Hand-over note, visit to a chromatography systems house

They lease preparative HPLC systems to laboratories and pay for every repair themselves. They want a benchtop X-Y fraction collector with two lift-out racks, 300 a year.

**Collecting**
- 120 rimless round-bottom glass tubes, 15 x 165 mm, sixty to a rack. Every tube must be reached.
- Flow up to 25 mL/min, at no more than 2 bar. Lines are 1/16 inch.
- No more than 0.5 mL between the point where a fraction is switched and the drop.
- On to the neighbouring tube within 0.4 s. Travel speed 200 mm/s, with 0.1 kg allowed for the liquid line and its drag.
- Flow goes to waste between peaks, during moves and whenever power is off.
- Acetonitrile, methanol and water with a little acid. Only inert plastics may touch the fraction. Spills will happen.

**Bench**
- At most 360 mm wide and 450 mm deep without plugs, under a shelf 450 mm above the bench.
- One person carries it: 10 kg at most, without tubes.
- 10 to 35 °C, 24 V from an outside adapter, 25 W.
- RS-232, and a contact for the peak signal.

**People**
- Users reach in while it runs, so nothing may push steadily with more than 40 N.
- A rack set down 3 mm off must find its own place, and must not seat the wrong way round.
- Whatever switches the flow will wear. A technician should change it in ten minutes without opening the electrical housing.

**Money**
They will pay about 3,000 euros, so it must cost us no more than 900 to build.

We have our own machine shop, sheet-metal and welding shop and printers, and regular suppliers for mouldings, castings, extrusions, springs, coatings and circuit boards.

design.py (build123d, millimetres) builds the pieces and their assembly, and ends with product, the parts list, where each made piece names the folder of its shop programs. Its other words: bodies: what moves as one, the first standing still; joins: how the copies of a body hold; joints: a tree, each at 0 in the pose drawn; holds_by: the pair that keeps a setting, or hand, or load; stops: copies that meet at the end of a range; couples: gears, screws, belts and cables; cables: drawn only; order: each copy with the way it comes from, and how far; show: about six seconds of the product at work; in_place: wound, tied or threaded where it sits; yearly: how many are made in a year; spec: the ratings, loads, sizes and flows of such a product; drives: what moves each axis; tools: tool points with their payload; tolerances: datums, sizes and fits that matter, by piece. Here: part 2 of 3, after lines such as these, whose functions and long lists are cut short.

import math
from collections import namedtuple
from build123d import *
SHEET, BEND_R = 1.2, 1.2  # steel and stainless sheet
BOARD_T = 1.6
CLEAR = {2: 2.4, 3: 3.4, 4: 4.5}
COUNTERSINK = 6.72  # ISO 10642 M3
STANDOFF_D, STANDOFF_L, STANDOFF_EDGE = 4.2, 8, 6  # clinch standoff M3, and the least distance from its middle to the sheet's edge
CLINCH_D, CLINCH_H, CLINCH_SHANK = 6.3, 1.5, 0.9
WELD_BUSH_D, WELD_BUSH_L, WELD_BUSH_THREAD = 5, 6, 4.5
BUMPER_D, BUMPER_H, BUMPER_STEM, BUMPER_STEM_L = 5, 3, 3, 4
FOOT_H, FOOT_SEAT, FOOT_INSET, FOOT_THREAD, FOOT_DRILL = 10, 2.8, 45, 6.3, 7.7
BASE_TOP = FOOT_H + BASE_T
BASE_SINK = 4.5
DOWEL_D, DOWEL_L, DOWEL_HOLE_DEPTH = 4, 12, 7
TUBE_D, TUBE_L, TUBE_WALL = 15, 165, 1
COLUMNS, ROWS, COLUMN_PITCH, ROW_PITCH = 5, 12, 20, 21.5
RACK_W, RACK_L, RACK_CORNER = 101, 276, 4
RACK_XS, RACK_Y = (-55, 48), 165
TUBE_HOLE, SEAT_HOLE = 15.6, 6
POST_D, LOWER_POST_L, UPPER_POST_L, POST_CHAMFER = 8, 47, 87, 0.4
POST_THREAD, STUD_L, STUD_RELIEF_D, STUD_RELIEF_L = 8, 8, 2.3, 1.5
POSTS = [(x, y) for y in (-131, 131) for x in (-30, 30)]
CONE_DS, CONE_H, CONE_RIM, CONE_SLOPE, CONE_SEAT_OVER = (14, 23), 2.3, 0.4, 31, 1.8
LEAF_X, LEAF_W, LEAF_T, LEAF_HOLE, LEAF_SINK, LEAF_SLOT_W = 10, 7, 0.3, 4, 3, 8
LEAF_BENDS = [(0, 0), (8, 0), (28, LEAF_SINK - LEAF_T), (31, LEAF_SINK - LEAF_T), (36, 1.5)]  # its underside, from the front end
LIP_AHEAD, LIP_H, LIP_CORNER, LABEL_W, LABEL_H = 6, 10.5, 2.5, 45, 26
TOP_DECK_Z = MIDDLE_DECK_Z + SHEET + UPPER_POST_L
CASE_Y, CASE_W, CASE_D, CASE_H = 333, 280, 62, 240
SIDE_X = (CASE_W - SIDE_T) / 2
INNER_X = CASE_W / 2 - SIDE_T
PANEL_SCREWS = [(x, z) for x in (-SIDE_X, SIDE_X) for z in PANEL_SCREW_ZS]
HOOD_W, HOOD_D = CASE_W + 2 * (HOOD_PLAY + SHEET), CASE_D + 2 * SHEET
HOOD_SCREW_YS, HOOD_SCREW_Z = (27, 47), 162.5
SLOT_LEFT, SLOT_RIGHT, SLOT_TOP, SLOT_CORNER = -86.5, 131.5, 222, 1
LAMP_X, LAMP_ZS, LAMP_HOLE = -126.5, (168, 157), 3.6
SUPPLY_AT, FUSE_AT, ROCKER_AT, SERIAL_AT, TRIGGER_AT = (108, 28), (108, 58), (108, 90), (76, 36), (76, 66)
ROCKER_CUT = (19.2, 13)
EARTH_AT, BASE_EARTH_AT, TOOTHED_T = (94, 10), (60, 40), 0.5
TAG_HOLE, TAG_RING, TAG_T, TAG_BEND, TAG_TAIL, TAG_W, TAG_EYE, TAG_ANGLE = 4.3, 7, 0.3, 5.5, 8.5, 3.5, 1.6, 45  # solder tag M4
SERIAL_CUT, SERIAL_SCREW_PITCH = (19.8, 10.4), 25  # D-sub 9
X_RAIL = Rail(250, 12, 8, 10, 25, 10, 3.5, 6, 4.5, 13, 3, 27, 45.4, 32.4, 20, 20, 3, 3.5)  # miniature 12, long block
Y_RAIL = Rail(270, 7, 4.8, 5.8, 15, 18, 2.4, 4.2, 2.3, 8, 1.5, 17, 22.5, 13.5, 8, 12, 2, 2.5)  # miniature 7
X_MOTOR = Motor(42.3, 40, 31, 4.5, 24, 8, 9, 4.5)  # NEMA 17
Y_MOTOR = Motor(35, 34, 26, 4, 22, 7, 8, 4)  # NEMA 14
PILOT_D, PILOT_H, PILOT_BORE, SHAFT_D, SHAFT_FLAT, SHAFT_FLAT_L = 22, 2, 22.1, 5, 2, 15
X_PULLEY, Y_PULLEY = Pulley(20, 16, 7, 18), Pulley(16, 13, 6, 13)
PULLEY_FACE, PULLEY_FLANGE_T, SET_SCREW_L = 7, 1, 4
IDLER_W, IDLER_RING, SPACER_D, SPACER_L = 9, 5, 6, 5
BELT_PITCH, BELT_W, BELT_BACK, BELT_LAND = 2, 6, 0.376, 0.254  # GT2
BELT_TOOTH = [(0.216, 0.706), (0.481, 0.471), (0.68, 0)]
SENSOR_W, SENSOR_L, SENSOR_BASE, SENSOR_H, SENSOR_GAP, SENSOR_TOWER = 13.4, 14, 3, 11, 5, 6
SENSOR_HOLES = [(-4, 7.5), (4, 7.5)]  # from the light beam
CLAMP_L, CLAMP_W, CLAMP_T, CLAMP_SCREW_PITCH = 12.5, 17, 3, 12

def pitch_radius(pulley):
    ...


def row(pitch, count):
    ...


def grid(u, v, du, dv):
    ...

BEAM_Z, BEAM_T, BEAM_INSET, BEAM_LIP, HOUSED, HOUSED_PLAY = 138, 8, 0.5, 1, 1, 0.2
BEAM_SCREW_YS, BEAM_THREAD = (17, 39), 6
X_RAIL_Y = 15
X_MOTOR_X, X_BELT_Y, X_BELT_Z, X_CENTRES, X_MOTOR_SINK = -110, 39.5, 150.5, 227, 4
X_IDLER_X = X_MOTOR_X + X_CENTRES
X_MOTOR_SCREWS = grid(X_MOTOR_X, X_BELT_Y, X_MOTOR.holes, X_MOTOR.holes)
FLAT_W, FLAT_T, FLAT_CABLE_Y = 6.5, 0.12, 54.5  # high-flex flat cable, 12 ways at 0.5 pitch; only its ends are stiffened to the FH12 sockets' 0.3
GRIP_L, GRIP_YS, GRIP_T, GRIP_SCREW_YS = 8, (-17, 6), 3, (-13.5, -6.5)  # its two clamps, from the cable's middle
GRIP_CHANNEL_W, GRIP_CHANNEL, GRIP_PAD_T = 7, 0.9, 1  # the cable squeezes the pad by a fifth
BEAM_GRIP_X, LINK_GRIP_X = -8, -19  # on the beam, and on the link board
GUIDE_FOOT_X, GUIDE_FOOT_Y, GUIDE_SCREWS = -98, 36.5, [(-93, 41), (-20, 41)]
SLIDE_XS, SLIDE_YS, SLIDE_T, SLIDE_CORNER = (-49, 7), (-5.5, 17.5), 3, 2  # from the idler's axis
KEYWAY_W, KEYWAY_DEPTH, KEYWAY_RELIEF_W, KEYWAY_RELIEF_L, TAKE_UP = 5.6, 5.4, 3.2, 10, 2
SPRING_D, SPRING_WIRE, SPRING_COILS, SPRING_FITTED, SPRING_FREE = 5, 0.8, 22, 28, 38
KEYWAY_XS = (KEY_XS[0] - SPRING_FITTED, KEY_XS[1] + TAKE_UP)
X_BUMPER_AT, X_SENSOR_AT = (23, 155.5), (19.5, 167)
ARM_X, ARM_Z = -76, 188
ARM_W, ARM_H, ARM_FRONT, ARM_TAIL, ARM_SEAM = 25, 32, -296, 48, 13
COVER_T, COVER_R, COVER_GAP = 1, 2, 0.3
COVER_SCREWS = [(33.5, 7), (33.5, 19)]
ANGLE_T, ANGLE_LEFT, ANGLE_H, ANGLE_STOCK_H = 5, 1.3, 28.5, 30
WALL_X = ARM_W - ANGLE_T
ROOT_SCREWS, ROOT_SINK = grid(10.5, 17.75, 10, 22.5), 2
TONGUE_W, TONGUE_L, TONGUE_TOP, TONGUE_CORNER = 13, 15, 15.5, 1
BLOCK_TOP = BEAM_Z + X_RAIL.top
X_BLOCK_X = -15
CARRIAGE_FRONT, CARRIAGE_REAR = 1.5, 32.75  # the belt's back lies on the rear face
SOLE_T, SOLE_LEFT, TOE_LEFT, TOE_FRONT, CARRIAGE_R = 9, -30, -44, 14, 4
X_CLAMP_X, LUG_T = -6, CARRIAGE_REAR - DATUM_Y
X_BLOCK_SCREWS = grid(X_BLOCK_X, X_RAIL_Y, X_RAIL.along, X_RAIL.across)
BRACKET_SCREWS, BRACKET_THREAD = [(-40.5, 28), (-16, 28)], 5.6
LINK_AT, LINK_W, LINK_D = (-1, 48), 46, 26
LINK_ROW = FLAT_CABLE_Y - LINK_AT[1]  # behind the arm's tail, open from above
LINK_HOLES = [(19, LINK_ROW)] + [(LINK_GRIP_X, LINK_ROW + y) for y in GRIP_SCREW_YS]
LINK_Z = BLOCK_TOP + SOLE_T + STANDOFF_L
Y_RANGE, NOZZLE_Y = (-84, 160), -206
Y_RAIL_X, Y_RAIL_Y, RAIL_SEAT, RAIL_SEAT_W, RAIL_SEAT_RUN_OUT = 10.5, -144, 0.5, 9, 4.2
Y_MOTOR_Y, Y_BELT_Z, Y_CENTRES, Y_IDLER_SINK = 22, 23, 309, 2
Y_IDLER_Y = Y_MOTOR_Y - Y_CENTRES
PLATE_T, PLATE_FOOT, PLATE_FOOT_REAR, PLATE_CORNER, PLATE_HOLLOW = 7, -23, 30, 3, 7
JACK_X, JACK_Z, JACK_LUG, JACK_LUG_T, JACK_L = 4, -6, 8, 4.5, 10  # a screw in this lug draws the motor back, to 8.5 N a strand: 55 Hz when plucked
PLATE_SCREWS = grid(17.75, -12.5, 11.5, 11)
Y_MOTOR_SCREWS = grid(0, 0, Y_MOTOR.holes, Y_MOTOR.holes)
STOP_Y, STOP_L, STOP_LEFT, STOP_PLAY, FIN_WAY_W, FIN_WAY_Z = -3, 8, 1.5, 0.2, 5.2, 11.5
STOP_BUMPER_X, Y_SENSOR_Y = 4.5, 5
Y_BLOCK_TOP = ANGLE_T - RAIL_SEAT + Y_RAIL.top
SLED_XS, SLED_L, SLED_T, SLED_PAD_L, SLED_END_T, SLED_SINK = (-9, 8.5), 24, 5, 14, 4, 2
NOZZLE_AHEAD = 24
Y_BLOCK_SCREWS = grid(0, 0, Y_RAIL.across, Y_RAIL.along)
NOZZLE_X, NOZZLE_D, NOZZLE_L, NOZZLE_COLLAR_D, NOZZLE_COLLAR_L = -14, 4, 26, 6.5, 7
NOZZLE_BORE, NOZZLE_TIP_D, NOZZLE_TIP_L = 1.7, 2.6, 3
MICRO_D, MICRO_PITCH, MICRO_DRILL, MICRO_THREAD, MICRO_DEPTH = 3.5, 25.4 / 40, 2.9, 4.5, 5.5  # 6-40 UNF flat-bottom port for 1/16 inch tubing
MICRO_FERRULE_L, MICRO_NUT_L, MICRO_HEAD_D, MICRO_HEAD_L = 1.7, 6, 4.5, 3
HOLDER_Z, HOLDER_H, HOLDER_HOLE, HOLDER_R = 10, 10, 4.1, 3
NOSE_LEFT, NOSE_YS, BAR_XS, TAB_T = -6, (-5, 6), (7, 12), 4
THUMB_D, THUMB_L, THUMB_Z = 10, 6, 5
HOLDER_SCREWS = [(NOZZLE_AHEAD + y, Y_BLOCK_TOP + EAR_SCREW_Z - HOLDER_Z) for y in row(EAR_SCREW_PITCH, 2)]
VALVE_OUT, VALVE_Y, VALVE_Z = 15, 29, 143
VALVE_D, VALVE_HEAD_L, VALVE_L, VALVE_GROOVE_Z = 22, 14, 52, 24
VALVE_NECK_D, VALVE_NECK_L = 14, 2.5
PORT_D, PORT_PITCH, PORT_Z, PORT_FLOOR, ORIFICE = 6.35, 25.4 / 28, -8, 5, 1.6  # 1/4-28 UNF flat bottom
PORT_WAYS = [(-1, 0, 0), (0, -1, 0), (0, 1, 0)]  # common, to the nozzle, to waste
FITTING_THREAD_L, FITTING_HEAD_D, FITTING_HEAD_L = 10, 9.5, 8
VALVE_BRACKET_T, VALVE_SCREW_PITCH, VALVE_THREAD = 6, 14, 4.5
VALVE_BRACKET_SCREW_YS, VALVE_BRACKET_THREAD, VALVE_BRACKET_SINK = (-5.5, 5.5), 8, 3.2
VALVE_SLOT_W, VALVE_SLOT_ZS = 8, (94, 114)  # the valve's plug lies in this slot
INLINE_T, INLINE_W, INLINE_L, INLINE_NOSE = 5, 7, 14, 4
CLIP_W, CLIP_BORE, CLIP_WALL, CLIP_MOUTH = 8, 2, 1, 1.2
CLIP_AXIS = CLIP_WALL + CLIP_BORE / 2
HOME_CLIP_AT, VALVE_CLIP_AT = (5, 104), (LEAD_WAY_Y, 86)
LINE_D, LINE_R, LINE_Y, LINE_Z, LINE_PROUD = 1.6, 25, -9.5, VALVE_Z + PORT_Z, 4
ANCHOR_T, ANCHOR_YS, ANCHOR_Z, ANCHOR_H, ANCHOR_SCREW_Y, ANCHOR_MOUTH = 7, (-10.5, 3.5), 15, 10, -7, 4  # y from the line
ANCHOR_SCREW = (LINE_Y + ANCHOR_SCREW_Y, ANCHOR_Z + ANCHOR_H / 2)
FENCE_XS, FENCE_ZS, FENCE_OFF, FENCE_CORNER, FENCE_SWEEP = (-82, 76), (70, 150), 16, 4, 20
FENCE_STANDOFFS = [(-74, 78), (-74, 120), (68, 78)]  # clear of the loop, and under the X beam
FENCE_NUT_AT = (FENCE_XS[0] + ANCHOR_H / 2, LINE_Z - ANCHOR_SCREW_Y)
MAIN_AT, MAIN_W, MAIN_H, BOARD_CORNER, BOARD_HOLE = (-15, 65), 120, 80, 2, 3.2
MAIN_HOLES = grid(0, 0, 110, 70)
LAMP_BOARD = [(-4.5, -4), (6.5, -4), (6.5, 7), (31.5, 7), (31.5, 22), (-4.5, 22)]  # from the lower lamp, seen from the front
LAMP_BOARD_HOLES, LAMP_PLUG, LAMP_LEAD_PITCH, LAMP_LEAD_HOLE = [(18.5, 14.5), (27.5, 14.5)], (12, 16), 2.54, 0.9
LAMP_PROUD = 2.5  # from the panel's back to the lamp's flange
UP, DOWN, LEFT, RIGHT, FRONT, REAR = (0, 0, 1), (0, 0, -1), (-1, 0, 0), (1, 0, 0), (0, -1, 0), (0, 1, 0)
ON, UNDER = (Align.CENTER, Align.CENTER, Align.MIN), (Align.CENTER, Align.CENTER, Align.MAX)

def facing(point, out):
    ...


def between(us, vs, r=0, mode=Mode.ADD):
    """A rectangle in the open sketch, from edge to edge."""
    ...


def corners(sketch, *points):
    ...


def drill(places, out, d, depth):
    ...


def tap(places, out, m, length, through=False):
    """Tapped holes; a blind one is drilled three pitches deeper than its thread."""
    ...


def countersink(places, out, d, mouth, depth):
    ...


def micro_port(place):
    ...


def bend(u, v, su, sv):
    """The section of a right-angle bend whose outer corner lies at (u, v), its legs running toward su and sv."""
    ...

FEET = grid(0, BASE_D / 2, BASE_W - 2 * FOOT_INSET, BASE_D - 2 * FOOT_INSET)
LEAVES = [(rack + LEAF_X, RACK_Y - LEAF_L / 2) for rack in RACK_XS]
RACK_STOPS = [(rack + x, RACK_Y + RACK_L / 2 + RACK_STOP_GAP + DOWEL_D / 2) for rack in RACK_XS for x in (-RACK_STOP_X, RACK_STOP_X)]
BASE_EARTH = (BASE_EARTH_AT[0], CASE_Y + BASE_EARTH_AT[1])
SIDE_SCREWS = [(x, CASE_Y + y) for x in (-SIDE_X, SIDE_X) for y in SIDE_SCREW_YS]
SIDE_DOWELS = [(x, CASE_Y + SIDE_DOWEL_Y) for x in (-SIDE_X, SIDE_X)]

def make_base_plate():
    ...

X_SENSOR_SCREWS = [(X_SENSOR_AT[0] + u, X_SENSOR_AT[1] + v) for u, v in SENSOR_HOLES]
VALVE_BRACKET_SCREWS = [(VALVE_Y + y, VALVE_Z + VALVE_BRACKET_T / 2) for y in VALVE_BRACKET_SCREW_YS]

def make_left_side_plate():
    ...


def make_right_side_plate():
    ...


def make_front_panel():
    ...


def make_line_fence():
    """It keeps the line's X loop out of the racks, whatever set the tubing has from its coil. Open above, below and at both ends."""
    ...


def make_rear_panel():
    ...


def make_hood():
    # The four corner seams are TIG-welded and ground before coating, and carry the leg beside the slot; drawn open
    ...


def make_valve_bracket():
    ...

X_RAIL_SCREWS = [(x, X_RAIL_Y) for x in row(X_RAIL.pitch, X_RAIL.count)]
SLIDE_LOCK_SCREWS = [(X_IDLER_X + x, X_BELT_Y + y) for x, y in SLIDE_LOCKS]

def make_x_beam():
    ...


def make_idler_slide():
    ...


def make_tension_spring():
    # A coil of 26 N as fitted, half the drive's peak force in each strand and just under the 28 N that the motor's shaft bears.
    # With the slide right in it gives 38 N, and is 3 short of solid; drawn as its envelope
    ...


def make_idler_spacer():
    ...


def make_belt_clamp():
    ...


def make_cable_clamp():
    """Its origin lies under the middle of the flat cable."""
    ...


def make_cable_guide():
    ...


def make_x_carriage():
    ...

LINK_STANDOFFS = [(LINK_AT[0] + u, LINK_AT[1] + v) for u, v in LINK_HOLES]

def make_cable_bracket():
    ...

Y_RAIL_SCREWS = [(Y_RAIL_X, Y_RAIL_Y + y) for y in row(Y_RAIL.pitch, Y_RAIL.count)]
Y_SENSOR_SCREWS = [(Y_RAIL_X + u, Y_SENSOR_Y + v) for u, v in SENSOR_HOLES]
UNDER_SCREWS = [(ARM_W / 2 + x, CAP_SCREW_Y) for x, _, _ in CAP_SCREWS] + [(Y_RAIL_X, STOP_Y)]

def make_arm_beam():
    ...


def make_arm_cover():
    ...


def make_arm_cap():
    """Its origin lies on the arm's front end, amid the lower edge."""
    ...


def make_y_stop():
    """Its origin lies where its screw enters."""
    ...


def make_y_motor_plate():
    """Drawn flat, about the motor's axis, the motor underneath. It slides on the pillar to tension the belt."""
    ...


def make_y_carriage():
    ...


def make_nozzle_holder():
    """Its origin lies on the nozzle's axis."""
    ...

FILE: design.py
def make_nozzle():
    """A guide sleeve: a ferrule in its collar grips the PTFE line, which stands out of the tip, so that the drops hang on PTFE alone."""
    with BuildPart() as nozzle:
        with BuildSketch(Plane.XZ):
            Polygon((NOZZLE_BORE / 2, -NOZZLE_L), (NOZZLE_TIP_D / 2, -NOZZLE_L), (NOZZLE_D / 2, NOZZLE_TIP_L - NOZZLE_L), (NOZZLE_D / 2, 0), (NOZZLE_COLLAR_D / 2, 0),
                    (NOZZLE_COLLAR_D / 2, NOZZLE_COLLAR_L), (NOZZLE_BORE / 2, NOZZLE_COLLAR_L), align=None)
        revolve(axis=Axis.Z)
        micro_port((0, 0, NOZZLE_COLLAR_L))
    return nozzle.part


def make_line_anchor():
    """A ferrule in it grips the line at an end of the X loop: one stands on the fence, one on the arm's root."""
    with BuildPart() as anchor:
        with BuildSketch():
            between((-ANCHOR_T / 2, ANCHOR_T / 2), ANCHOR_YS)
        extrude(amount=ANCHOR_H)
        micro_port((0, 0, ANCHOR_H))
        countersink([(0, 0, 0)], DOWN, NOZZLE_BORE, ANCHOR_MOUTH, ANCHOR_H)
        drill([(ANCHOR_T / 2, ANCHOR_SCREW_Y, ANCHOR_H / 2)], RIGHT, CLEAR[3], ANCHOR_T)
    return anchor.part


# ================================================================ racks
def deck_outline(hole, front=-RACK_L / 2):
    """A deck's blank; one that runs on into a lip keeps square front corners."""
    with BuildSketch() as outline:
        between((-RACK_W / 2, RACK_W / 2), (front, RACK_L / 2))
        fillet([v for v in outline.vertices() if v.Y > -RACK_L / 2 - 0.01], RACK_CORNER)
        with GridLocations(COLUMN_PITCH, ROW_PITCH, COLUMNS, ROWS):
            Circle(hole / 2, mode=Mode.SUBTRACT)
        with Locations(*POSTS):
            Circle(CLEAR[3] / 2, mode=Mode.SUBTRACT)
    return outline.sketch


def lip_outline():
    """The top deck's lip and label tab below the bend, v = 0 at the deck's top."""
    with BuildSketch() as outline:
        between((-RACK_W / 2, RACK_W / 2), (-LIP_H, -BEND_R - SHEET))
        fillet(outline.vertices().group_by(Axis.Y)[0], LIP_CORNER)
        between((-LABEL_W / 2, LABEL_W / 2), (-LABEL_H, -LIP_H / 2), SLOT_CORNER)
        fillet(corners(outline, (-LABEL_W / 2, -LIP_H), (LABEL_W / 2, -LIP_H)), LIP_CORNER)
    return outline.sketch


def make_bottom_deck():
    with BuildPart() as deck:
        extrude(deck_outline(SEAT_HOLE), SHEET)
    return deck.part


def make_middle_deck():
    with BuildPart() as deck:
        extrude(deck_outline(TUBE_HOLE), SHEET)
    return deck.part


LIP_Y = -RACK_L / 2 - LIP_AHEAD


def make_top_deck():
    with BuildPart() as deck:
        extrude(deck_outline(TUBE_HOLE, LIP_Y + BEND_R + SHEET), SHEET)
        extrude(Plane.YZ * bend(LIP_Y, SHEET, 1, -1), RACK_W / 2, both=True)
        extrude(Plane.XZ.offset(-LIP_Y) * Pos(0, SHEET) * lip_outline(), SHEET, dir=REAR)
    return deck.part


def make_lower_post():
    with BuildPart() as post:
        Cylinder(POST_D / 2, LOWER_POST_L, align=ON)
        chamfer(post.edges().filter_by(GeomType.CIRCLE), POST_CHAMFER)
        with Locations((0, 0, LOWER_POST_L)):
            Cylinder(STUD_RELIEF_D / 2, STUD_L, align=ON)
        with Locations((0, 0, LOWER_POST_L + STUD_RELIEF_L)):
            Cylinder(3 / 2, STUD_L - STUD_RELIEF_L, align=ON)
        chamfer(post.edges().filter_by(GeomType.CIRCLE).sort_by(Axis.Z)[-1], POST_CHAMFER)
        tap([(0, 0, 0)], DOWN, 3, POST_THREAD)
    return post.part


def make_upper_post():
    with BuildPart() as post:
        Cylinder(POST_D / 2, UPPER_POST_L, align=ON)
        chamfer(post.edges().filter_by(GeomType.CIRCLE), POST_CHAMFER)
        tap([(0, 0, 0)], DOWN, 3, POST_THREAD)
        tap([(0, 0, UPPER_POST_L)], UP, 3, POST_THREAD)
    return post.part


def cone_tip(d):
    return d - 2 * (CONE_H - CONE_RIM) / math.tan(math.radians(CONE_SLOPE))


def rack_foot(d):
    """It hangs under z = 0."""
    with BuildPart() as foot:
        with BuildSketch(Plane.XZ):
            Polygon((0, 0), (0, -CONE_H), (cone_tip(d) / 2, -CONE_H), (d / 2, -CONE_RIM), (d / 2, 0), align=None)
        revolve(axis=Axis.Z)
        countersink([(0, 0, -CONE_H)], DOWN, CLEAR[3], COUNTERSINK, CONE_H)
    return foot.part


def make_front_rack_foot():
    return rack_foot(CONE_DS[0])


def make_rear_rack_foot():
    return rack_foot(CONE_DS[1])


def make_rack_spring():
    """Drawn as a rack presses it down; free, its crest stands 2 higher."""
    with BuildPart() as spring:
        with BuildSketch(Plane.YZ):
            Polygon(*LEAF_BENDS, *[(u, v + LEAF_T) for u, v in LEAF_BENDS[::-1]], align=None)
        extrude(amount=LEAF_W / 2, both=True)
        drill([(0, LEAF_HOLE, LEAF_T)], UP, CLEAR[3], LEAF_T)
    return spring.part


# ================================================================ boards
def make_main_board():
    with BuildPart() as board:
        with BuildSketch():
            RectangleRounded(MAIN_W, MAIN_H, BOARD_CORNER)
            with Locations(*MAIN_HOLES):
                Circle(BOARD_HOLE / 2, mode=Mode.SUBTRACT)
        extrude(amount=BOARD_T)
    return board.part


def make_link_board():
    with BuildPart() as board:
        with BuildSketch():
            RectangleRounded(LINK_W, LINK_D, BOARD_CORNER)
            with Locations(*LINK_HOLES):
                Circle(BOARD_HOLE / 2, mode=Mode.SUBTRACT)
        extrude(amount=BOARD_T)
    return board.part


LAMPS = [(0, z - LAMP_ZS[1]) for z in LAMP_ZS]


def make_lamp_board():
    with BuildPart() as board:
        with BuildSketch() as outline:
            Polygon(*LAMP_BOARD, align=None)
            fillet(outline.vertices(), BOARD_CORNER / 2)
            with Locations(*LAMP_BOARD_HOLES):
                Circle(BOARD_HOLE / 2, mode=Mode.SUBTRACT)
            with Locations(*LAMPS), GridLocations(LAMP_LEAD_PITCH, 0, 2, 1):
                Circle(LAMP_LEAD_HOLE / 2, mode=Mode.SUBTRACT)
        extrude(amount=BOARD_T)
    return board.part


# ================================================================ bought parts
def make_screw(standard, d, length):
    head, high, key = {"ISO4762": {2: (3.8, 2, 1.5), 3: (5.5, 3, 2.5), 4: (7, 4, 3)}, "ISO7380": {3: (5.7, 1.65, 2), 4: (7.6, 2.2, 2.5)}, "ISO10642": {3: (COUNTERSINK, 1.86, 2)}}[standard][d]
    tip, top = 0.12 * d, 0 if standard == "ISO10642" else high
    with BuildPart() as screw:
        with BuildSketch(Plane.XZ):
            with BuildLine():
                shank = [(0, top), (0, -length), (d / 2 - tip, -length), (d / 2, tip - length)]
                if standard == "ISO4762":
                    Polyline(*shank, (d / 2, 0), (head / 2, 0), (head / 2, 0.9 * high), (0.45 * head, high), close=True)
                elif standard == "ISO10642":
                    Polyline(*shank, (d / 2, -high), (head / 2, 0), close=True)
                else:
                    Polyline((0.22 * head, high), *shank, (d / 2, 0), (head / 2, 0), (head / 2, 0.15 * high))
                    RadiusArc((head / 2, 0.15 * high), (0.22 * head, high), -0.55 * head)
            make_face()
        revolve(axis=Axis.Z)
        with BuildSketch(Plane.XY.offset(top)):
            RegularPolygon(key / 2, 6, major_radius=False)
        extrude(amount=-0.6 * high, mode=Mode.SUBTRACT)
    return screw.part


def make_nut(bore, flats, high):
    with BuildPart() as nut:
        with BuildSketch():
            RegularPolygon(flats / 2, 6, major_radius=False)
            Circle(bore / 2, mode=Mode.SUBTRACT)
        extrude(amount=high)
    return nut.part


def make_knurled_nut():
    with BuildPart() as nut:
        with Locations((0, 0, 5.2)):
            Cylinder(8, 4, align=ON)
            chamfer(nut.edges().filter_by(GeomType.CIRCLE), 0.3)
            with PolarLocations(8, 36):
                Box(0.5, 0.5, 4, rotation=(0, 0, 45), align=ON, mode=Mode.SUBTRACT)
        Cylinder(4, 5.2, align=ON)
        Cylinder(4 / 2, 9.2, align=ON, mode=Mode.SUBTRACT)
    return nut.part


def make_toothed_washer():
    with BuildPart() as washer:
        with BuildSketch():
            Circle(8 / 2)
            Circle(TAG_HOLE / 2, mode=Mode.SUBTRACT)
            with PolarLocations(8 / 2, 8):
                Rectangle(2, 1.2, mode=Mode.SUBTRACT)
        extrude(amount=TOOTHED_T)
    return washer.part


TAG_FOLD = Location((TAG_BEND, 0, TAG_T / 2), (0, -TAG_ANGLE, 0))
TAG_EYE_X = TAG_TAIL - TAG_W / 2


def make_solder_tag():
    with BuildPart() as tag:
        Cylinder(TAG_RING / 2, TAG_T, align=ON)
        with Locations((TAG_BEND / 2, 0, 0)):
            Box(TAG_BEND, TAG_W, TAG_T, align=ON)
        with Locations(TAG_FOLD):
            Cylinder(TAG_T / 2, TAG_W, rotation=(90, 0, 0))
            Box(TAG_EYE_X, TAG_W, TAG_T, align=(Align.MIN, Align.CENTER, Align.CENTER))
            with Locations((TAG_EYE_X, 0, 0)):
                Cylinder(TAG_W / 2, TAG_T)
                Cylinder(TAG_EYE / 2, 3 * TAG_T, mode=Mode.SUBTRACT)
        Cylinder(TAG_HOLE / 2, 3 * TAG_T, mode=Mode.SUBTRACT)
    return tag.part


def make_dowel():
    with BuildPart() as dowel:
        Cylinder(DOWEL_D / 2, DOWEL_L, align=ON)
        chamfer(dowel.edges().filter_by(GeomType.CIRCLE), 0.4)
    return dowel.part


def make_standoff(d, length, thread):
    with BuildPart() as standoff:
        Cylinder(d / 2, length, align=ON)
        drill([(0, 0, length)], UP, 3, thread)
    return standoff.part


def make_clinch_nut():
    with BuildPart() as nut:
        Cylinder(CLINCH_D / 2, CLINCH_H, align=ON)
        Cylinder(STANDOFF_D / 2, CLINCH_SHANK, align=UNDER)
        drill([(0, 0, CLINCH_H)], UP, 3, CLINCH_H + CLINCH_SHANK)
    return nut.part


def make_jack_screw():
    with BuildPart() as screw:
        add(make_nut(3, 5.5, 5))
        Cylinder(5.2 / 2, 1, align=ON)
        Cylinder(3 / 2, 6, align=UNDER)
    return screw.part


def make_thumb_screw():
    with BuildPart() as screw:
        with Locations((0, 0, 5)):
            Cylinder(THUMB_D / 2, 2.5, align=ON)
            chamfer(screw.edges().filter_by(GeomType.CIRCLE), 0.3)
            with PolarLocations(THUMB_D / 2, 24):
                Box(0.5, 0.5, 2.5, rotation=(0, 0, 45), align=ON, mode=Mode.SUBTRACT)
        Cylinder(3, 5, align=ON)
        Cylinder(3 / 2, THUMB_L, align=UNDER)
        chamfer(screw.faces().sort_by(Axis.Z)[0].edges(), 0.3)
    return screw.part


def make_foot_washer():
    with BuildPart() as washer:
        with Locations((0, 0, -FOOT_SEAT)):
            Cylinder(10.6 / 2, 1, align=ON)
        drill([(0, 0, 0)], UP, 4.3, FOOT_H)
    return washer.part


def make_foot():
    with BuildPart() as foot:
        Cone(8.5, 10, FOOT_H, align=UNDER)
        fillet(foot.edges().group_by(Axis.Z)[0], 1.1)
        drill([(0, 0, 0)], UP, 4.3, FOOT_H)
        drill([(0, 0, -FOOT_SEAT)], UP, 9, FOOT_H)
        add(make_foot_washer(), mode=Mode.SUBTRACT)
    return foot.part


def make_bumper():
    with BuildPart() as bumper:
        Cylinder(BUMPER_D / 2, BUMPER_H, align=ON)
        fillet(bumper.edges().group_by(Axis.Z)[-1], 0.6)
        Cylinder(BUMPER_STEM / 2 + 0.15, BUMPER_STEM_L, align=UNDER)
    return bumper.part


def make_tube():
    with BuildPart() as tube:
        with BuildSketch(Plane.XZ):
            with Locations((0, TUBE_L)):
                SlotOverall(2 * TUBE_L, TUBE_D, rotation=90)
                SlotOverall(2 * (TUBE_L - TUBE_WALL), TUBE_D - 2 * TUBE_WALL, rotation=90, mode=Mode.SUBTRACT)
            between((0, TUBE_D), (0, TUBE_L), mode=Mode.INTERSECT)
        revolve(axis=Axis.Z)
    return tube.part


def rail_section(rail, play):
    w, n, h = rail.width / 2 + play, rail.waist / 2 + play, rail.height
    half = [(w, 0), (w, h * 0.45), (n, h * 0.58), (n, h * 0.68), (w, h * 0.8), (w, h * 0.95 + play), (w - h * 0.05, h + play)]
    with BuildSketch(Plane.YZ) as section:
        Polygon(*half, *[(-u, v) for u, v in half[::-1]], align=None)
    return section.sketch


def make_rail(rail):
    with BuildPart() as bar:
        extrude(rail_section(rail, 0), rail.length / 2, both=True)
        with Locations((0, 0, rail.height)), GridLocations(rail.pitch, 0, rail.count, 1):
            CounterBoreHole(rail.hole / 2, rail.head / 2, rail.sink)
    return bar.part


def make_rail_block(rail):
    with BuildPart() as block:
        with Locations((0, 0, rail.gap)):
            Box(rail.steel_l, rail.block_w, rail.top - rail.gap, align=ON)
            Box(rail.block_l, 0.97 * rail.block_w, 0.95 * (rail.top - rail.gap), align=ON)  # end caps and wipers
        extrude(rail_section(rail, 0.15), rail.block_l, both=True, mode=Mode.SUBTRACT)
        drill([(x, y, rail.top) for x, y in grid(0, 0, rail.along, rail.across)], UP, rail.thread, rail.deep)
    return block.part


def motor_section(motor):
    with BuildSketch() as section:
        Rectangle(motor.side, motor.side)
        chamfer(section.vertices(), motor.corner)
    return section.sketch


def make_motor_caps(motor):
    with BuildPart() as caps:
        extrude(motor_section(motor), -motor.front)
        extrude(Pos(0, 0, -motor.length) * motor_section(motor), motor.rear)
        Cylinder(PILOT_D / 2, PILOT_H, align=ON)
        drill([(0, 0, PILOT_H)], UP, SHAFT_D + 0.2, PILOT_H + motor.front - 1)
        drill([(x, y, 0) for x, y in grid(0, 0, motor.holes, motor.holes)], UP, 3, motor.deep)
        with Locations((0, -motor.side / 2, 0.6 * motor.rear - motor.length)):  # the leads leave here
            Box(6, 4, 4, mode=Mode.SUBTRACT)
    return caps.part


def make_motor_stator(motor):
    with BuildPart() as stator:
        extrude(Pos(0, 0, -motor.front) * motor_section(motor), motor.front + motor.rear - motor.length)
    return stator.part


def make_motor_shaft(motor):
    with BuildPart() as shaft:
        with Locations((0, 0, motor.shaft)):
            Cylinder(SHAFT_D / 2, motor.shaft + motor.front - 1.2, align=UNDER)
        chamfer(shaft.edges().group_by(Axis.Z)[-1], 0.3)
        with Locations((SHAFT_FLAT, 0, motor.shaft)):
            Box(SHAFT_D, SHAFT_D, SHAFT_FLAT_L, align=(Align.MIN, Align.CENTER, Align.MAX), mode=Mode.SUBTRACT)
    return shaft.part


def toothed_wheel(pulley, flange):
    """The teeth and flanges of a GT2 wheel, centred on z = 0."""
    tip = pitch_radius(pulley) - BELT_LAND
    with BuildPart() as wheel:
        with BuildSketch():
            Circle(tip)
            with PolarLocations(tip, pulley.teeth):
                Circle(0.75, mode=Mode.SUBTRACT)
        extrude(amount=PULLEY_FACE / 2, both=True)
        with Locations(*[(0, 0, z) for z in row(PULLEY_FACE + PULLEY_FLANGE_T, 2)]):
            Cylinder(flange / 2, PULLEY_FLANGE_T)
    return wheel.part


def set_screw_z(pulley):
    return -(IDLER_W + pulley.hub) / 2


def make_pulley(pulley):
    with BuildPart() as wheel:
        add(toothed_wheel(pulley, pulley.flange))
        with Locations((0, 0, -IDLER_W / 2)):
            Cylinder(pulley.flange / 2, pulley.hub, align=UNDER)
        Cylinder(SHAFT_D / 2, 4 * IDLER_W, mode=Mode.SUBTRACT)
        drill([(0, 0, set_screw_z(pulley))], LEFT, 3, pulley.flange)
        drill([(0, 0, set_screw_z(pulley))], FRONT, 3, pulley.flange)
    return wheel.part


def set_screw_places(pulley):
    """One bears on the shaft's flat, the other on its round."""
    return [facing((SHAFT_FLAT + SET_SCREW_L, 0, set_screw_z(pulley)), RIGHT), facing((0, SHAFT_D / 2 + SET_SCREW_L, set_screw_z(pulley)), REAR)]


def make_set_screw():
    with BuildPart() as screw:
        Cylinder(3 / 2, SET_SCREW_L, align=UNDER)
        chamfer(screw.edges().group_by(Axis.Z)[0], 0.36)
        with BuildSketch():
            RegularPolygon(1.5 / 2, 6, major_radius=False)
        extrude(amount=-1.56, mode=Mode.SUBTRACT)
    return screw.part


def make_idler_wheel(pulley):
    with BuildPart() as wheel:
        add(toothed_wheel(pulley, pulley.idler_flange))
        Cylinder(IDLER_RING / 2 + 0.03, IDLER_W, mode=Mode.SUBTRACT)
        drill([(0, 0, IDLER_W / 2)], UP, pulley.flange / 2 + 1, 0.3)
        drill([(0, 0, -IDLER_W / 2)], DOWN, pulley.flange / 2 + 1, 0.3)
    return wheel.part


def make_idler_bearing():
    with BuildPart() as rings:
        Cylinder(IDLER_RING / 2, IDLER_W)
        Cylinder(1.53, IDLER_W, mode=Mode.SUBTRACT)
    return rings.part


def make_belt(pulley, centres):
    """An endless GT2 belt round two like wheels, the first at the origin and the second along x."""
    r, half_loop = pitch_radius(pulley), centres + pulley.teeth

    def point(s, h):
        turns, s = divmod(s, half_loop)
        a = max(s - centres, 0) / r
        x, y = min(s, centres) + (r + h) * math.sin(a), (r + h) * math.cos(a)
        return (centres - x, -y) if turns % 2 else (x, y)

    tooth = [(-u, depth) for u, depth in BELT_TOOTH[::-1]] + BELT_TOOTH
    inside = [point((k + 0.5) * BELT_PITCH + u, -BELT_LAND - depth) for k in range(half_loop) for u, depth in tooth]
    with BuildSketch() as back:
        with Locations((centres / 2, 0)):
            SlotCenterToCenter(centres, 2 * (r + BELT_BACK))
    with BuildPart() as belt:
        extrude(Pos(0, 0, -BELT_W / 2) * Face(back.wire(), [Wire.make_polygon(inside)]), BELT_W, dir=UP, clean=False)
    return belt.part


def make_home_switch():
    """Slotted optical switch; its light beam crosses over the origin."""
    with BuildPart() as switch:
        with BuildSketch():
            between((-SENSOR_W / 2, SENSOR_W / 2), (-SENSOR_TOWER / 2, SENSOR_L - SENSOR_TOWER / 2))
            with Locations(*SENSOR_HOLES):
                Circle(CLEAR[2] / 2, mode=Mode.SUBTRACT)
        extrude(amount=SENSOR_BASE)
        with BuildSketch():
            Rectangle(SENSOR_W, SENSOR_TOWER)
            Rectangle(SENSOR_GAP, SENSOR_TOWER, mode=Mode.SUBTRACT)
        extrude(amount=SENSOR_H)
    return switch.part


def make_valve_head():
    with BuildPart() as head:
        Cylinder(VALVE_D / 2, VALVE_HEAD_L, align=UNDER)
        drill([(x, 0, 0) for x in row(VALVE_SCREW_PITCH, 2)], UP, 3, VALVE_THREAD)
        for x, y, _ in PORT_WAYS:
            mouth = (x * VALVE_D / 2, y * VALVE_D / 2, PORT_Z)
            drill([mouth], (x, y, 0), PORT_D, VALVE_D / 2 - PORT_FLOOR)
            drill([mouth], (x, y, 0), ORIFICE, VALVE_D / 2 - 2)
        drill([(0, 0, PORT_Z + ORIFICE)], UP, 5, 2 * ORIFICE)  # the diaphragm's chamber
        drill([(0, 0, -VALVE_HEAD_L)], DOWN, VALVE_NECK_D, VALVE_NECK_L)
    return head.part


def make_valve_coil():
    with BuildPart() as coil:
        with Locations((0, 0, -VALVE_HEAD_L)):
            Cylinder(VALVE_D / 2, VALVE_L - VALVE_HEAD_L, align=UNDER)
        chamfer(coil.edges().filter_by(GeomType.CIRCLE), 0.7)
        with Locations((0, 0, -VALVE_GROOVE_Z)):
            Torus(VALVE_D / 2, 0.3, mode=Mode.SUBTRACT)
        with Locations((0, 0, -VALVE_HEAD_L)):
            Cylinder(VALVE_NECK_D / 2, VALVE_NECK_L - 0.5, align=ON)
    return coil.part


def make_fitting():
    """Flangeless nut with its ferrule, from the tip up."""
    with BuildPart() as fitting:
        with Locations((0, 0, FITTING_THREAD_L)):
            Cylinder(FITTING_HEAD_D / 2, FITTING_HEAD_L, align=ON)
            chamfer(fitting.edges().filter_by(GeomType.CIRCLE), 0.8)
        Cylinder(PORT_D / 2, FITTING_THREAD_L, align=ON)
        countersink([(0, 0, FITTING_THREAD_L + FITTING_HEAD_L)], UP, ORIFICE + 0.1, 4, FITTING_THREAD_L + FITTING_HEAD_L)
    return fitting.part


def make_micro_fitting():
    """Flangeless nut with its ferrule, from the port's floor up."""
    with BuildPart() as fitting:
        with Locations((0, 0, MICRO_NUT_L)):
            Cylinder(MICRO_HEAD_D / 2, MICRO_HEAD_L, align=ON)
            chamfer(fitting.edges().filter_by(GeomType.CIRCLE), 0.3)
            Cylinder(MICRO_D / 2, MICRO_NUT_L - MICRO_FERRULE_L, align=UNDER)
        Cylinder(MICRO_DRILL / 2 - 0.1, MICRO_FERRULE_L, align=ON)
        countersink([(0, 0, MICRO_NUT_L + MICRO_HEAD_L)], UP, NOZZLE_BORE, 2.6, MICRO_NUT_L + MICRO_HEAD_L)
    return fitting.part


def inline_nose(play):
    """The section in which plug and socket meet; two cut corners key it."""
    with BuildSketch() as section:
        Rectangle(INLINE_T - 1.4 + play, INLINE_W - 1.4 + play)
        chamfer(section.vertices().group_by(Axis.X)[0], 0.8)
    return section.sketch


def make_valve_socket():
    """Its mouth lies on z = 0."""
    with BuildPart() as socket:
        Box(INLINE_T, INLINE_W, INLINE_L / 2 + INLINE_NOSE / 2, align=ON)
        extrude(inline_nose(0.1), INLINE_NOSE, mode=Mode.SUBTRACT)
    return socket.part


def make_valve_plug():
    with BuildPart() as plug:
        Box(INLINE_T, INLINE_W, INLINE_L / 2 - INLINE_NOSE / 2, align=UNDER)
        extrude(inline_nose(0), INLINE_NOSE)
    return plug.part


def make_lamp():
    with BuildPart() as lamp:
        Cylinder(1.5, 5.16, align=ON)
        fillet(lamp.edges().group_by(Axis.Z)[-1], 1.45)
        Cylinder(1.9, 1, align=ON)
        with GridLocations(LAMP_LEAD_PITCH, 0, 2, 1):
            Box(0.5, 0.5, WELD_BUSH_L - LAMP_PROUD + BOARD_T + 0.5, align=UNDER)
    return lamp.part


def panel_socket(flange, high, length, tags):
    """A barrel with two flats on an M12 x 1 thread, its flange on z = 0 and solder tags behind."""
    with BuildPart() as socket:
        Cylinder(6, length, align=UNDER)
        Box(12, 11, length, align=UNDER, mode=Mode.INTERSECT)
        Cylinder(flange / 2, high, align=ON)
        chamfer(socket.edges().group_by(Axis.Z)[-1], 0.5)
        with Locations(*[(0, y, -length) for y in tags]):
            Box(2.2, 0.4, 4.5, align=UNDER)
    return socket.part


SUPPLY_L, FUSE_L, TRIGGER_L, SERIAL_L, ROCKER_L, ROCKER_TAB_XS = 14, 26, 6.5, 6, 12.5, (0, 7)


def make_supply_socket():
    with BuildPart() as socket:
        add(panel_socket(13.8, 2, SUPPLY_L, (-4, 0, 4)))
        drill([(0, 0, 2)], UP, 6.3, 10)
        with Locations((0, 0, -8)):
            Cylinder(2.45 / 2, 9, align=ON)
    return socket.part


def make_fuse_holder():
    with BuildPart() as holder:
        add(panel_socket(15, 7, FUSE_L, (-4, 4)))
        with Locations((0, 0, 7)):  # the cap's coin slot
            Box(9, 1.4, 3, mode=Mode.SUBTRACT)
    return holder.part


def make_trigger_socket():
    """GX12, its flange behind the panel."""
    with BuildPart() as socket:
        Cylinder(6, 9.5, align=ON)
        Cylinder(6, TRIGGER_L, align=UNDER)
        Cylinder(7.5, 2, align=UNDER)
        drill([(0, 0, 9.5)], UP, 9.6, 8.5)
        with Locations((0, 0, -TRIGGER_L - 3.5)), PolarLocations(2.7, 4, 45):
            Cylinder(0.5, 17.5, align=ON)
    return socket.part


def make_serial_socket():
    """D-sub 9, its flange behind the panel."""
    with BuildPart() as socket:
        with BuildSketch():
            RectangleRounded(30.8, 12.5, 1)
        extrude(amount=-1)
        with BuildSketch() as shell:
            Trapezoid(17.4, 8, 80)
            fillet(shell.vertices(), 2)
        extrude(amount=SERIAL_L, both=True)
        with GridLocations(SERIAL_SCREW_PITCH, 0, 2, 1):
            Cylinder(2.7, 5, align=UNDER)
        drill([(x, 0, 0) for x in row(SERIAL_SCREW_PITCH, 2)], UP, 3, 5)
        drill([(x, y, SERIAL_L) for y, n in ((-1.42, 5), (1.42, 4)) for x in row(2.77, n)], UP, 1.2, 5)
    return socket.part


def make_power_switch():
    long, wide = ROCKER_CUT
    with BuildPart() as housing:
        with BuildSketch():
            RectangleRounded(21, 15, 1)
        extrude(amount=2)
        Box(long - 0.3, wide - 0.3, ROCKER_L, align=UNDER)
        with BuildSketch(Plane.XZ):  # snap wedges
            Polygon((long / 2 - 0.2, -SHEET), (long / 2 - 0.2, -8), (long / 2 + 0.55, -SHEET - 0.5), align=None)
            mirror(about=Plane.YZ)
        extrude(amount=2.8, both=True)
        with Locations((0, 0, -4.6)):
            Box(long - 2.3, wide - 1.7, 8, align=ON, mode=Mode.SUBTRACT)
        with Locations((0, 0, 1)):
            Cylinder(0.65, wide - 0.8, rotation=(90, 0, 0), mode=Mode.SUBTRACT)
        with Locations(*[(x, 0, -ROCKER_L) for x in ROCKER_TAB_XS]):
            Box(0.8, 4.8, 7.5, align=UNDER)
    return housing.part


def make_power_rocker():
    r = ROCKER_CUT[0] / 2 - 1.3
    with BuildPart() as rocker:
        with BuildSketch(Plane.XZ):
            Circle(r)
            Polygon((0, 1.3), (-r, 2.8), (-r, -2), (r, -2), (r, 2.8), align=None, mode=Mode.INTERSECT)
        extrude(amount=ROCKER_CUT[1] / 2 - 1, both=True)
        Cylinder(0.6, ROCKER_CUT[1] - 0.9, rotation=(90, 0, 0))
    return rocker.part


def make_cable_pad():
    with BuildPart() as pad:
        Box(GRIP_L, FLAT_W, GRIP_PAD_T, align=UNDER)
    return pad.part


def make_lead_clip():
    """The lead runs along y."""
    with BuildPart() as clip:
        with BuildSketch(Plane.XZ):
            between((-CLIP_W / 2, CLIP_W / 2), (0, CLIP_WALL / 2))
            with Locations((0, CLIP_AXIS)):
                Circle(CLIP_AXIS - 0.1)
                Circle(CLIP_BORE / 2, mode=Mode.SUBTRACT)
            between((-CLIP_MOUTH / 2, CLIP_MOUTH / 2), (CLIP_AXIS, CLIP_W), mode=Mode.SUBTRACT)
        extrude(amount=CLIP_W / 2, both=True)
    return clip.part


# ================================================================ places
CASE = Pos(0, CASE_Y, BASE_TOP)
BEAM = CASE * Pos(0, 0, BEAM_Z)
CARRIAGE = CASE * Pos(ARM_X, 0, BLOCK_TOP)
ARM = CASE * Pos(ARM_X, 0, ARM_Z)
SLED = ARM * Pos(Y_RAIL_X, NOZZLE_Y + NOZZLE_AHEAD, Y_BLOCK_TOP)
HOLDER = ARM * Pos(NOZZLE_X, NOZZLE_Y, HOLDER_Z)
VALVE = CASE * Pos(-CASE_W / 2 - VALVE_OUT, VALVE_Y, VALVE_Z)
RACKS = [Pos(x, RACK_Y, BASE_TOP) for x in RACK_XS]
UPRIGHT, ACROSS = Rot(90, 0, 0), Plane.YZ.location
X_DRIVE = CASE * Pos(X_MOTOR_X, X_BELT_Y, X_BELT_Z)
X_FLANGE = BEAM * Pos(X_MOTOR_X, X_BELT_Y, -BEAM_T)
X_IDLER = X_DRIVE * Pos(X_CENTRES, 0, 0)
SLIDE = BEAM * Pos(X_IDLER_X, X_BELT_Y, 0)
X_CLAMP = CASE * Pos(ARM_X + X_CLAMP_X, CARRIAGE_REAR, X_BELT_Z) * Rot(-90, 0, 0)
Y_DRIVE = ARM * Pos(Y_RAIL_X, Y_MOTOR_Y, Y_BELT_Z) * ACROSS
Y_FLANGE = ARM * Pos(-PLATE_T, Y_MOTOR_Y, Y_BELT_Z) * ACROSS
Y_IDLER = Y_DRIVE * Pos(-Y_CENTRES, 0, 0)
Y_CLAMP = SLED * Pos(0, 0, SLED_T) * Rot(0, 0, 90)
X_MESH, Y_MESH = Rot(0, 0, 180 / X_PULLEY.teeth), Rot(0, 0, 180 / Y_PULLEY.teeth)
MAIN = CASE * Pos(MAIN_AT[0], CASE_D + SHEET - STANDOFF_L, MAIN_AT[1]) * UPRIGHT
LINK = CASE * Pos(ARM_X + LINK_AT[0], LINK_AT[1], LINK_Z)
GRIPS = [BEAM * Pos(BEAM_GRIP_X, FLAT_CABLE_Y, 0), LINK * Pos(LINK_GRIP_X, LINK_ROW, BOARD_T)]

ANCHOR = ARM * Pos(ARM_W + ANCHOR_T / 2, LINE_Y, ANCHOR_Z)
FENCE = CASE * Pos(0, -FENCE_OFF, 0) * UPRIGHT
FENCE_ANCHOR = CASE * Plane((FENCE_XS[0] + ANCHOR_H, ANCHOR_T / 2 - FENCE_OFF, LINE_Z), x_dir=REAR, z_dir=LEFT).location
MICRO_PORTS = [place * Pos(0, 0, top - MICRO_DEPTH) for place, top in ((ANCHOR, ANCHOR_H), (HOLDER, HOLDER_H + NOZZLE_COLLAR_L), (FENCE_ANCHOR, ANCHOR_H))]
INLINE = CASE * Pos(-SIDE_X, VALVE_Y, VALVE_SLOT_ZS[1] - (INLINE_L + INLINE_NOSE) / 2)
LAMP = CASE * Pos(LAMP_X, WELD_BUSH_L + BOARD_T, LAMP_ZS[1]) * UPRIGHT


def on_rear(at, behind=0):
    """A place on the rear panel's outer face, z pointing out."""
    return CASE * Pos(at[0], CASE_D + SHEET - behind, at[1]) * Rot(-90, 0, 0)


SERIAL = on_rear(SERIAL_AT, SHEET) * Rot(0, 0, 90)
EARTHS = [on_rear(EARTH_AT, SHEET) * Rot(180, 0, 0), Pos(*BASE_EARTH, BASE_TOP)]
TAGS = [EARTHS[0] * Pos(0, 0, TOOTHED_T) * Rot(0, 0, 90), EARTHS[0] * Pos(0, 0, TOOTHED_T + TAG_T) * Rot(0, 0, 180), EARTHS[1] * Pos(0, 0, TOOTHED_T)]
EARTH_NUT_H = 3.2

# name: standard, thread, length, and the places of its copies
SCREWS = {
    "Foot screw": ("ISO4762", 4, 8, [facing((x, y, FOOT_H - FOOT_SEAT), DOWN) for x, y in FEET]),
    "Side plate screw": ("ISO4762", 4, 12, [facing((x, y, FOOT_H + BASE_SINK), DOWN) for x, y in SIDE_SCREWS]),
    "Beam screw": ("ISO10642", 3, 12, [CASE * facing((s * CASE_W / 2, y, BEAM_Z - BEAM_T / 2), (s, 0, 0)) for s in (-1, 1) for y in BEAM_SCREW_YS]),
    "Front panel screw": ("ISO7380", 3, 6, [CASE * facing((x, -SHEET, z), FRONT) for x, z in PANEL_SCREWS]),
    "Rear panel screw": ("ISO7380", 3, 6, [on_rear(at) for at in PANEL_SCREWS]),
    "Hood screw": ("ISO7380", 3, 6, [CASE * facing((s * HOOD_W / 2, y, HOOD_SCREW_Z), (s, 0, 0)) for s in (-1, 1) for y in HOOD_SCREW_YS]),
    "Valve bracket screw": ("ISO4762", 3, 12, [CASE * facing((-INNER_X - VALVE_BRACKET_SINK, y, z), RIGHT) for y, z in VALVE_BRACKET_SCREWS]),
    "Valve screw": ("ISO10642", 3, 10, [VALVE * Pos(x, 0, VALVE_BRACKET_T) for x in row(VALVE_SCREW_PITCH, 2)]),
    "X switch screw": ("ISO4762", 2, 6, [CASE * facing((SENSOR_BASE - INNER_X, y, z), RIGHT) for y, z in X_SENSOR_SCREWS]),
    "X motor screw": ("ISO4762", 3, 8, [BEAM * Pos(x, y, -X_MOTOR_SINK) for x, y in X_MOTOR_SCREWS]),
    "X rail screw": ("ISO4762", 3, 8, [BEAM * Pos(x, y, X_RAIL.height - X_RAIL.sink) for x, y in X_RAIL_SCREWS]),
    "Slide lock screw": ("ISO4762", 3, 8, [BEAM * Pos(x, y, SLIDE_T) for x, y in SLIDE_LOCK_SCREWS]),
    "X idler screw": ("ISO7380", 3, 20, [X_IDLER * Pos(0, 0, IDLER_W / 2)]),
    "X block screw": ("ISO4762", 3, 12, [CARRIAGE * Pos(x, y, SOLE_T) for x, y in X_BLOCK_SCREWS]),
    "X clamp screw": ("ISO4762", 2, 6, [X_CLAMP * Pos(0, y, CLAMP_T) for y in row(CLAMP_SCREW_PITCH, 2)]),
    "Cable bracket screw": ("ISO7380", 3, 6, [CARRIAGE * Pos(x, y, SOLE_T + SHEET) for x, y in BRACKET_SCREWS]),
    "Cable guide screw": ("ISO7380", 3, 6, [BEAM * Pos(x, y, SHEET) for x, y in GUIDE_SCREWS]),
    "Beam clamp screw": ("ISO7380", 3, 10, [GRIPS[0] * Pos(0, y, GRIP_T) for y in GRIP_SCREW_YS]),
    "Link clamp screw": ("ISO7380", 3, 10, [GRIPS[1] * Pos(0, y, GRIP_T) for y in GRIP_SCREW_YS]),
    "Link board screw": ("ISO7380", 3, 6, [LINK * Pos(*LINK_HOLES[0], BOARD_T)]),
    "Main board screw": ("ISO7380", 3, 6, [MAIN * Pos(x, y, BOARD_T) for x, y in MAIN_HOLES]),
    "Lamp board screw": ("ISO7380", 3, 5, [LAMP * facing((x, y, 0), DOWN) for x, y in LAMP_BOARD_HOLES]),
    "Arm root screw": ("ISO7380", 3, 8, [ARM * Pos(x, y, ANGLE_T - ROOT_SINK) for x, y in ROOT_SCREWS]),
    "Y rail screw": ("ISO4762", 2, 6, [ARM * Pos(x, y, ANGLE_T - RAIL_SEAT + Y_RAIL.height - Y_RAIL.sink) for x, y in Y_RAIL_SCREWS]),
    "Y switch screw": ("ISO4762", 2, 6, [ARM * Pos(x, y, ANGLE_T + SENSOR_BASE) for x, y in Y_SENSOR_SCREWS]),
    "Arm end screw": ("ISO4762", 3, 10, [ARM * facing((x, y, 0), DOWN) for x, y in UNDER_SCREWS]),
    "Motor plate screw": ("ISO7380", 3, 12, [ARM * facing((-PLATE_T, y, z), LEFT) for y, z in PLATE_SCREWS]),
    "Y tension screw": ("ISO4762", 3, JACK_L, [ARM * facing((JACK_X, CARRIAGE_REAR + JACK_L, JACK_Z), REAR)]),
    "Y motor screw": ("ISO10642", 3, 10, [Y_FLANGE * Pos(u, v, PLATE_T) for u, v in Y_MOTOR_SCREWS]),
    "Y idler screw": ("ISO7380", 3, 20, [ARM * facing((ARM_W - COVER_T - Y_IDLER_SINK, Y_IDLER_Y, Y_BELT_Z), RIGHT)]),
    "Arm cover screw": ("ISO7380", 3, 5, [ARM * facing((ARM_W, y, z), RIGHT) for y, z in COVER_SCREWS]),
    "Anchor screw": ("ISO7380", 3, 12, [ARM * facing((ARM_W + ANCHOR_T, *ANCHOR_SCREW), RIGHT)]),
    "Fence anchor screw": ("ISO7380", 3, 10, [FENCE * facing((*FENCE_NUT_AT, -ANCHOR_T), DOWN)]),
    "Fence screw": ("ISO7380", 3, 6, [CASE * facing((x, 0, z), REAR) for x, z in FENCE_STANDOFFS]),
    "Y block screw": ("ISO4762", 2, 5, [SLED * Pos(x, y, SLED_T - SLED_SINK) for x, y in Y_BLOCK_SCREWS]),
    "Y clamp screw": ("ISO4762", 2, 6, [Y_CLAMP * Pos(0, y, CLAMP_T) for y in row(CLAMP_SCREW_PITCH, 2)]),
    "Holder screw": ("ISO4762", 2, 12, [HOLDER * facing((BAR_XS[0], y, z), LEFT) for y, z in HOLDER_SCREWS]),
    "Earth screw": ("ISO7380", 4, 12, [TAGS[1] * Pos(0, 0, TAG_T)]),
    "Base earth screw": ("ISO7380", 4, 6, [TAGS[2] * Pos(0, 0, TAG_T)]),
    "Rack spring screw": ("ISO7380", 3, 6, [Pos(x, y + LEAF_HOLE, BASE_TOP - LEAF_SINK + LEAF_T) for x, y in LEAVES]),
    "Rack foot screw": ("ISO10642", 3, 10, [rack * facing((x, y, -CONE_H), DOWN) for rack in RACKS for x, y in POSTS]),
    "Rack top screw": ("ISO7380", 3, 6, [rack * Pos(x, y, TOP_DECK_Z + SHEET) for rack in RACKS for x, y in POSTS]),
}


def placed(places, piece):
    return [place * piece for place in places]


def screws(name):
    *size, places = SCREWS[name]
    return placed(places, make_screw(*size))


def on_racks(points, z, piece):
    return placed([rack * Pos(x, y, z) for rack in RACKS for x, y in points], piece)


if __name__ == "__main__":
    bumper, clamp, spacer, bearing, home_switch, lamp = make_bumper(), make_belt_clamp(), make_idler_spacer(), make_idler_bearing(), make_home_switch(), make_lamp()
    standoff, panel_nut, lead_clip = make_standoff(STANDOFF_D, STANDOFF_L, STANDOFF_L), make_nut(12, 14, 4.3), make_lead_clip()
    assembly = Compound(children=[
        Pos(0, 0, BASE_TOP) * make_base_plate(),  # Base plate-1
        *placed([Pos(x, y, FOOT_H) for x, y in FEET], make_foot()),  # Foot
        *placed([Pos(x, y, FOOT_H) for x, y in FEET], make_foot_washer()),  # Foot washer
        *screws("Foot screw"),  # Foot screw
        *placed([Pos(x, y, BASE_TOP - DOWEL_L / 2) for x, y in SIDE_DOWELS], make_dowel()),  # Dowel
        *placed([Pos(x, y, BASE_TOP - DOWEL_L / 2) for x, y in RACK_STOPS], make_dowel()),  # Rack stop pin
        *placed([Pos(x, y, BASE_TOP - LEAF_SINK) for x, y in LEAVES], make_rack_spring()),  # Rack spring
        *screws("Rack spring screw"),  # Rack spring screw
        CASE * Pos(-SIDE_X, 0, 0) * make_left_side_plate(),  # Left side plate-1
        CASE * Pos(SIDE_X, 0, 0) * make_right_side_plate(),  # Right side plate-1
        *screws("Side plate screw"),  # Side plate screw
        BEAM * make_x_beam(),  # X beam-1
        *screws("Beam screw"),  # Beam screw
        CASE * UPRIGHT * make_front_panel(),  # Front panel-1
        *screws("Front panel screw"),  # Front panel screw
        CASE * Pos(0, CASE_D + SHEET, 0) * UPRIGHT * make_rear_panel(),  # Rear panel-1
        *screws("Rear panel screw"),  # Rear panel screw
        CASE * Pos(0, CASE_D / 2, CASE_H) * make_hood(),  # Hood-1
        *screws("Hood screw"),  # Hood screw
        FENCE * make_line_fence(),  # Line fence-1
        *placed([FENCE * facing((x, z, SHEET), DOWN) for x, z in FENCE_STANDOFFS], make_standoff(STANDOFF_D, FENCE_OFF, FENCE_OFF)),  # Fence standoff
        *screws("Fence screw"),  # Fence screw
        FENCE * Pos(*FENCE_NUT_AT, SHEET) * make_clinch_nut(),  # Fence nut-1
        *screws("Fence anchor screw"),  # Fence anchor screw

        VALVE * make_valve_bracket(),  # Valve bracket-1
        *screws("Valve bracket screw"),  # Valve bracket screw
        VALVE * make_valve_head(),  # Valve head-1
        VALVE * make_valve_coil(),  # Valve coil-1
        *screws("Valve screw"),  # Valve screw
        *placed([VALVE * facing((x * PORT_FLOOR, y * PORT_FLOOR, PORT_Z), (x, y, 0)) for x, y, _ in PORT_WAYS], make_fitting()),  # Tube fitting
        INLINE * make_valve_socket(),  # Valve socket-1
        INLINE * make_valve_plug(),  # Valve plug-1
        CASE * Pos(-INNER_X, *HOME_CLIP_AT) * ACROSS * lead_clip,  # Lead clip-1
        CASE * Pos(-INNER_X, *VALVE_CLIP_AT) * ACROSS * lead_clip,  # Lead clip-2

        BEAM * Pos(0, X_RAIL_Y, 0) * make_rail(X_RAIL),  # X rail-1
        *screws("X rail screw"),  # X rail screw
        X_FLANGE * make_motor_caps(X_MOTOR),  # X motor caps-1
        X_FLANGE * make_motor_stator(X_MOTOR),  # X motor stator-1
        X_FLANGE * X_MESH * make_motor_shaft(X_MOTOR),  # X motor shaft-1
        *screws("X motor screw"),  # X motor screw
        X_DRIVE * X_MESH * make_pulley(X_PULLEY),  # X pulley-1
        *placed([X_DRIVE * X_MESH * place for place in set_screw_places(X_PULLEY)], make_set_screw()),  # X set screw
        X_DRIVE * make_belt(X_PULLEY, X_CENTRES),  # X belt-1
        SLIDE * make_idler_slide(),  # Idler slide-1
        SLIDE * facing((KEYWAY_XS[0], 0, SPRING_D / 2 - KEYWAY_DEPTH), RIGHT) * make_tension_spring(),  # Tension spring-1
        *screws("Slide lock screw"),  # Slide lock screw
        SLIDE * Pos(0, 0, SLIDE_T) * spacer,  # Idler spacer-1
        X_IDLER * bearing,  # X idler bearing-1
        X_IDLER * make_idler_wheel(X_PULLEY),  # X idler wheel-1
        *screws("X idler screw"),  # X idler screw
        CASE * facing((-INNER_X, *X_BUMPER_AT), RIGHT) * bumper,  # Bumper-1
        CASE * facing((INNER_X, *X_BUMPER_AT), LEFT) * bumper,  # Bumper-2
        CASE * Pos(-INNER_X, *X_SENSOR_AT) * ACROSS * home_switch,  # Home switch-1
        *screws("X switch screw"),  # X switch screw
        BEAM * make_cable_guide(),  # Cable guide-1
        *screws("Cable guide screw"),  # Cable guide screw
        *placed(GRIPS, make_cable_clamp()),  # Cable clamp
        *placed([grip * Pos(0, 0, GRIP_CHANNEL) for grip in GRIPS], make_cable_pad()),  # Cable pad
        *screws("Beam clamp screw"),  # Beam clamp screw
        *screws("Link clamp screw"),  # Link clamp screw

        BEAM * Pos(ARM_X + X_BLOCK_X, X_RAIL_Y, 0) * make_rail_block(X_RAIL),  # X rail block-1
        CARRIAGE * make_x_carriage(),  # X carriage-1
        *screws("X block screw"),  # X block screw
        X_CLAMP * clamp,  # Belt clamp-1
        *screws("X clamp screw"),  # X clamp screw
        CARRIAGE * Pos(0, 0, SOLE_T) * make_cable_bracket(),  # Cable bracket-1
        *screws("Cable bracket screw"),  # Cable bracket screw
        *placed([CARRIAGE * Pos(x, y, SOLE_T) for x, y in LINK_STANDOFFS], standoff),  # Link standoff
        LINK * make_link_board(),  # Link board-1
        *screws("Link board screw"),  # Link board screw

        ARM * make_arm_beam(),  # Arm beam-1
        *screws("Arm root screw"),  # Arm root screw
        ARM * make_arm_cover(),  # Arm cover-1
        *screws("Arm cover screw"),  # Arm cover screw
        *placed([ANCHOR, FENCE_ANCHOR], make_line_anchor()),  # Line anchor
        *screws("Anchor screw"),  # Anchor screw
        *placed(MICRO_PORTS, make_micro_fitting()),  # Line nut
        ARM * Pos(ARM_W / 2, ARM_FRONT, 0) * make_arm_cap(),  # Arm cap-1
        ARM * Pos(Y_RAIL_X, STOP_Y, ANGLE_T) * make_y_stop(),  # Y stop-1
        *screws("Arm end screw"),  # Arm end screw
        ARM * facing((Y_RAIL_X, ARM_FRONT + TONGUE_L, Y_BLOCK_TOP), REAR) * bumper,  # Bumper-3
        ARM * facing((STOP_BUMPER_X, STOP_Y - STOP_L / 2, Y_BLOCK_TOP), FRONT) * bumper,  # Bumper-4
        ARM * Pos(Y_RAIL_X, Y_SENSOR_Y, ANGLE_T) * home_switch,  # Home switch-2
        *screws("Y switch screw"),  # Y switch screw
        ARM * Pos(Y_RAIL_X, Y_RAIL_Y, ANGLE_T - RAIL_SEAT) * Rot(0, 0, 90) * make_rail(Y_RAIL),  # Y rail-1
        *screws("Y rail screw"),  # Y rail screw
        Y_FLANGE * make_y_motor_plate(),  # Y motor plate-1
        *screws("Motor plate screw"),  # Motor plate screw
        *screws("Y tension screw"),  # Y tension screw
        Y_FLANGE * make_motor_caps(Y_MOTOR),  # Y motor caps-1
        Y_FLANGE * make_motor_stator(Y_MOTOR),  # Y motor stator-1
        Y_FLANGE * Y_MESH * make_motor_shaft(Y_MOTOR),  # Y motor shaft-1
        *screws("Y motor screw"),  # Y motor screw
        Y_DRIVE * Y_MESH * make_pulley(Y_PULLEY),  # Y pulley-1
        *placed([Y_DRIVE * Y_MESH * place for place in set_screw_places(Y_PULLEY)], make_set_screw()),  # Y set screw
        Y_DRIVE * Rot(0, 0, 180) * make_belt(Y_PULLEY, Y_CENTRES),  # Y belt-1
        ARM * facing((WALL_X, Y_IDLER_Y, Y_BELT_Z), LEFT) * spacer,  # Idler spacer-2
        Y_IDLER * bearing,  # Y idler bearing-1
        Y_IDLER * make_idler_wheel(Y_PULLEY),  # Y idler wheel-1
        *screws("Y idler screw"),  # Y idler screw
        Y_IDLER * facing((0, 0, -IDLER_W / 2), DOWN) * make_nut(3, 5.5, 2.4),  # Y idler nut-1

        SLED * Pos(0, 0, -Y_RAIL.top) * Rot(0, 0, 90) * make_rail_block(Y_RAIL),  # Y rail block-1
        SLED * make_y_carriage(),  # Y carriage-1
        *screws("Y block screw"),  # Y block screw
        Y_CLAMP * clamp,  # Belt clamp-2
        *screws("Y clamp screw"),  # Y clamp screw
        HOLDER * make_nozzle_holder(),  # Nozzle holder-1
        *screws("Holder screw"),  # Holder screw
        HOLDER * Pos(0, 0, HOLDER_H) * make_nozzle(),  # Nozzle-1
        HOLDER * facing((-NOZZLE_D / 2 - THUMB_L, 0, THUMB_Z), LEFT) * make_thumb_screw(),  # Thumb screw-1
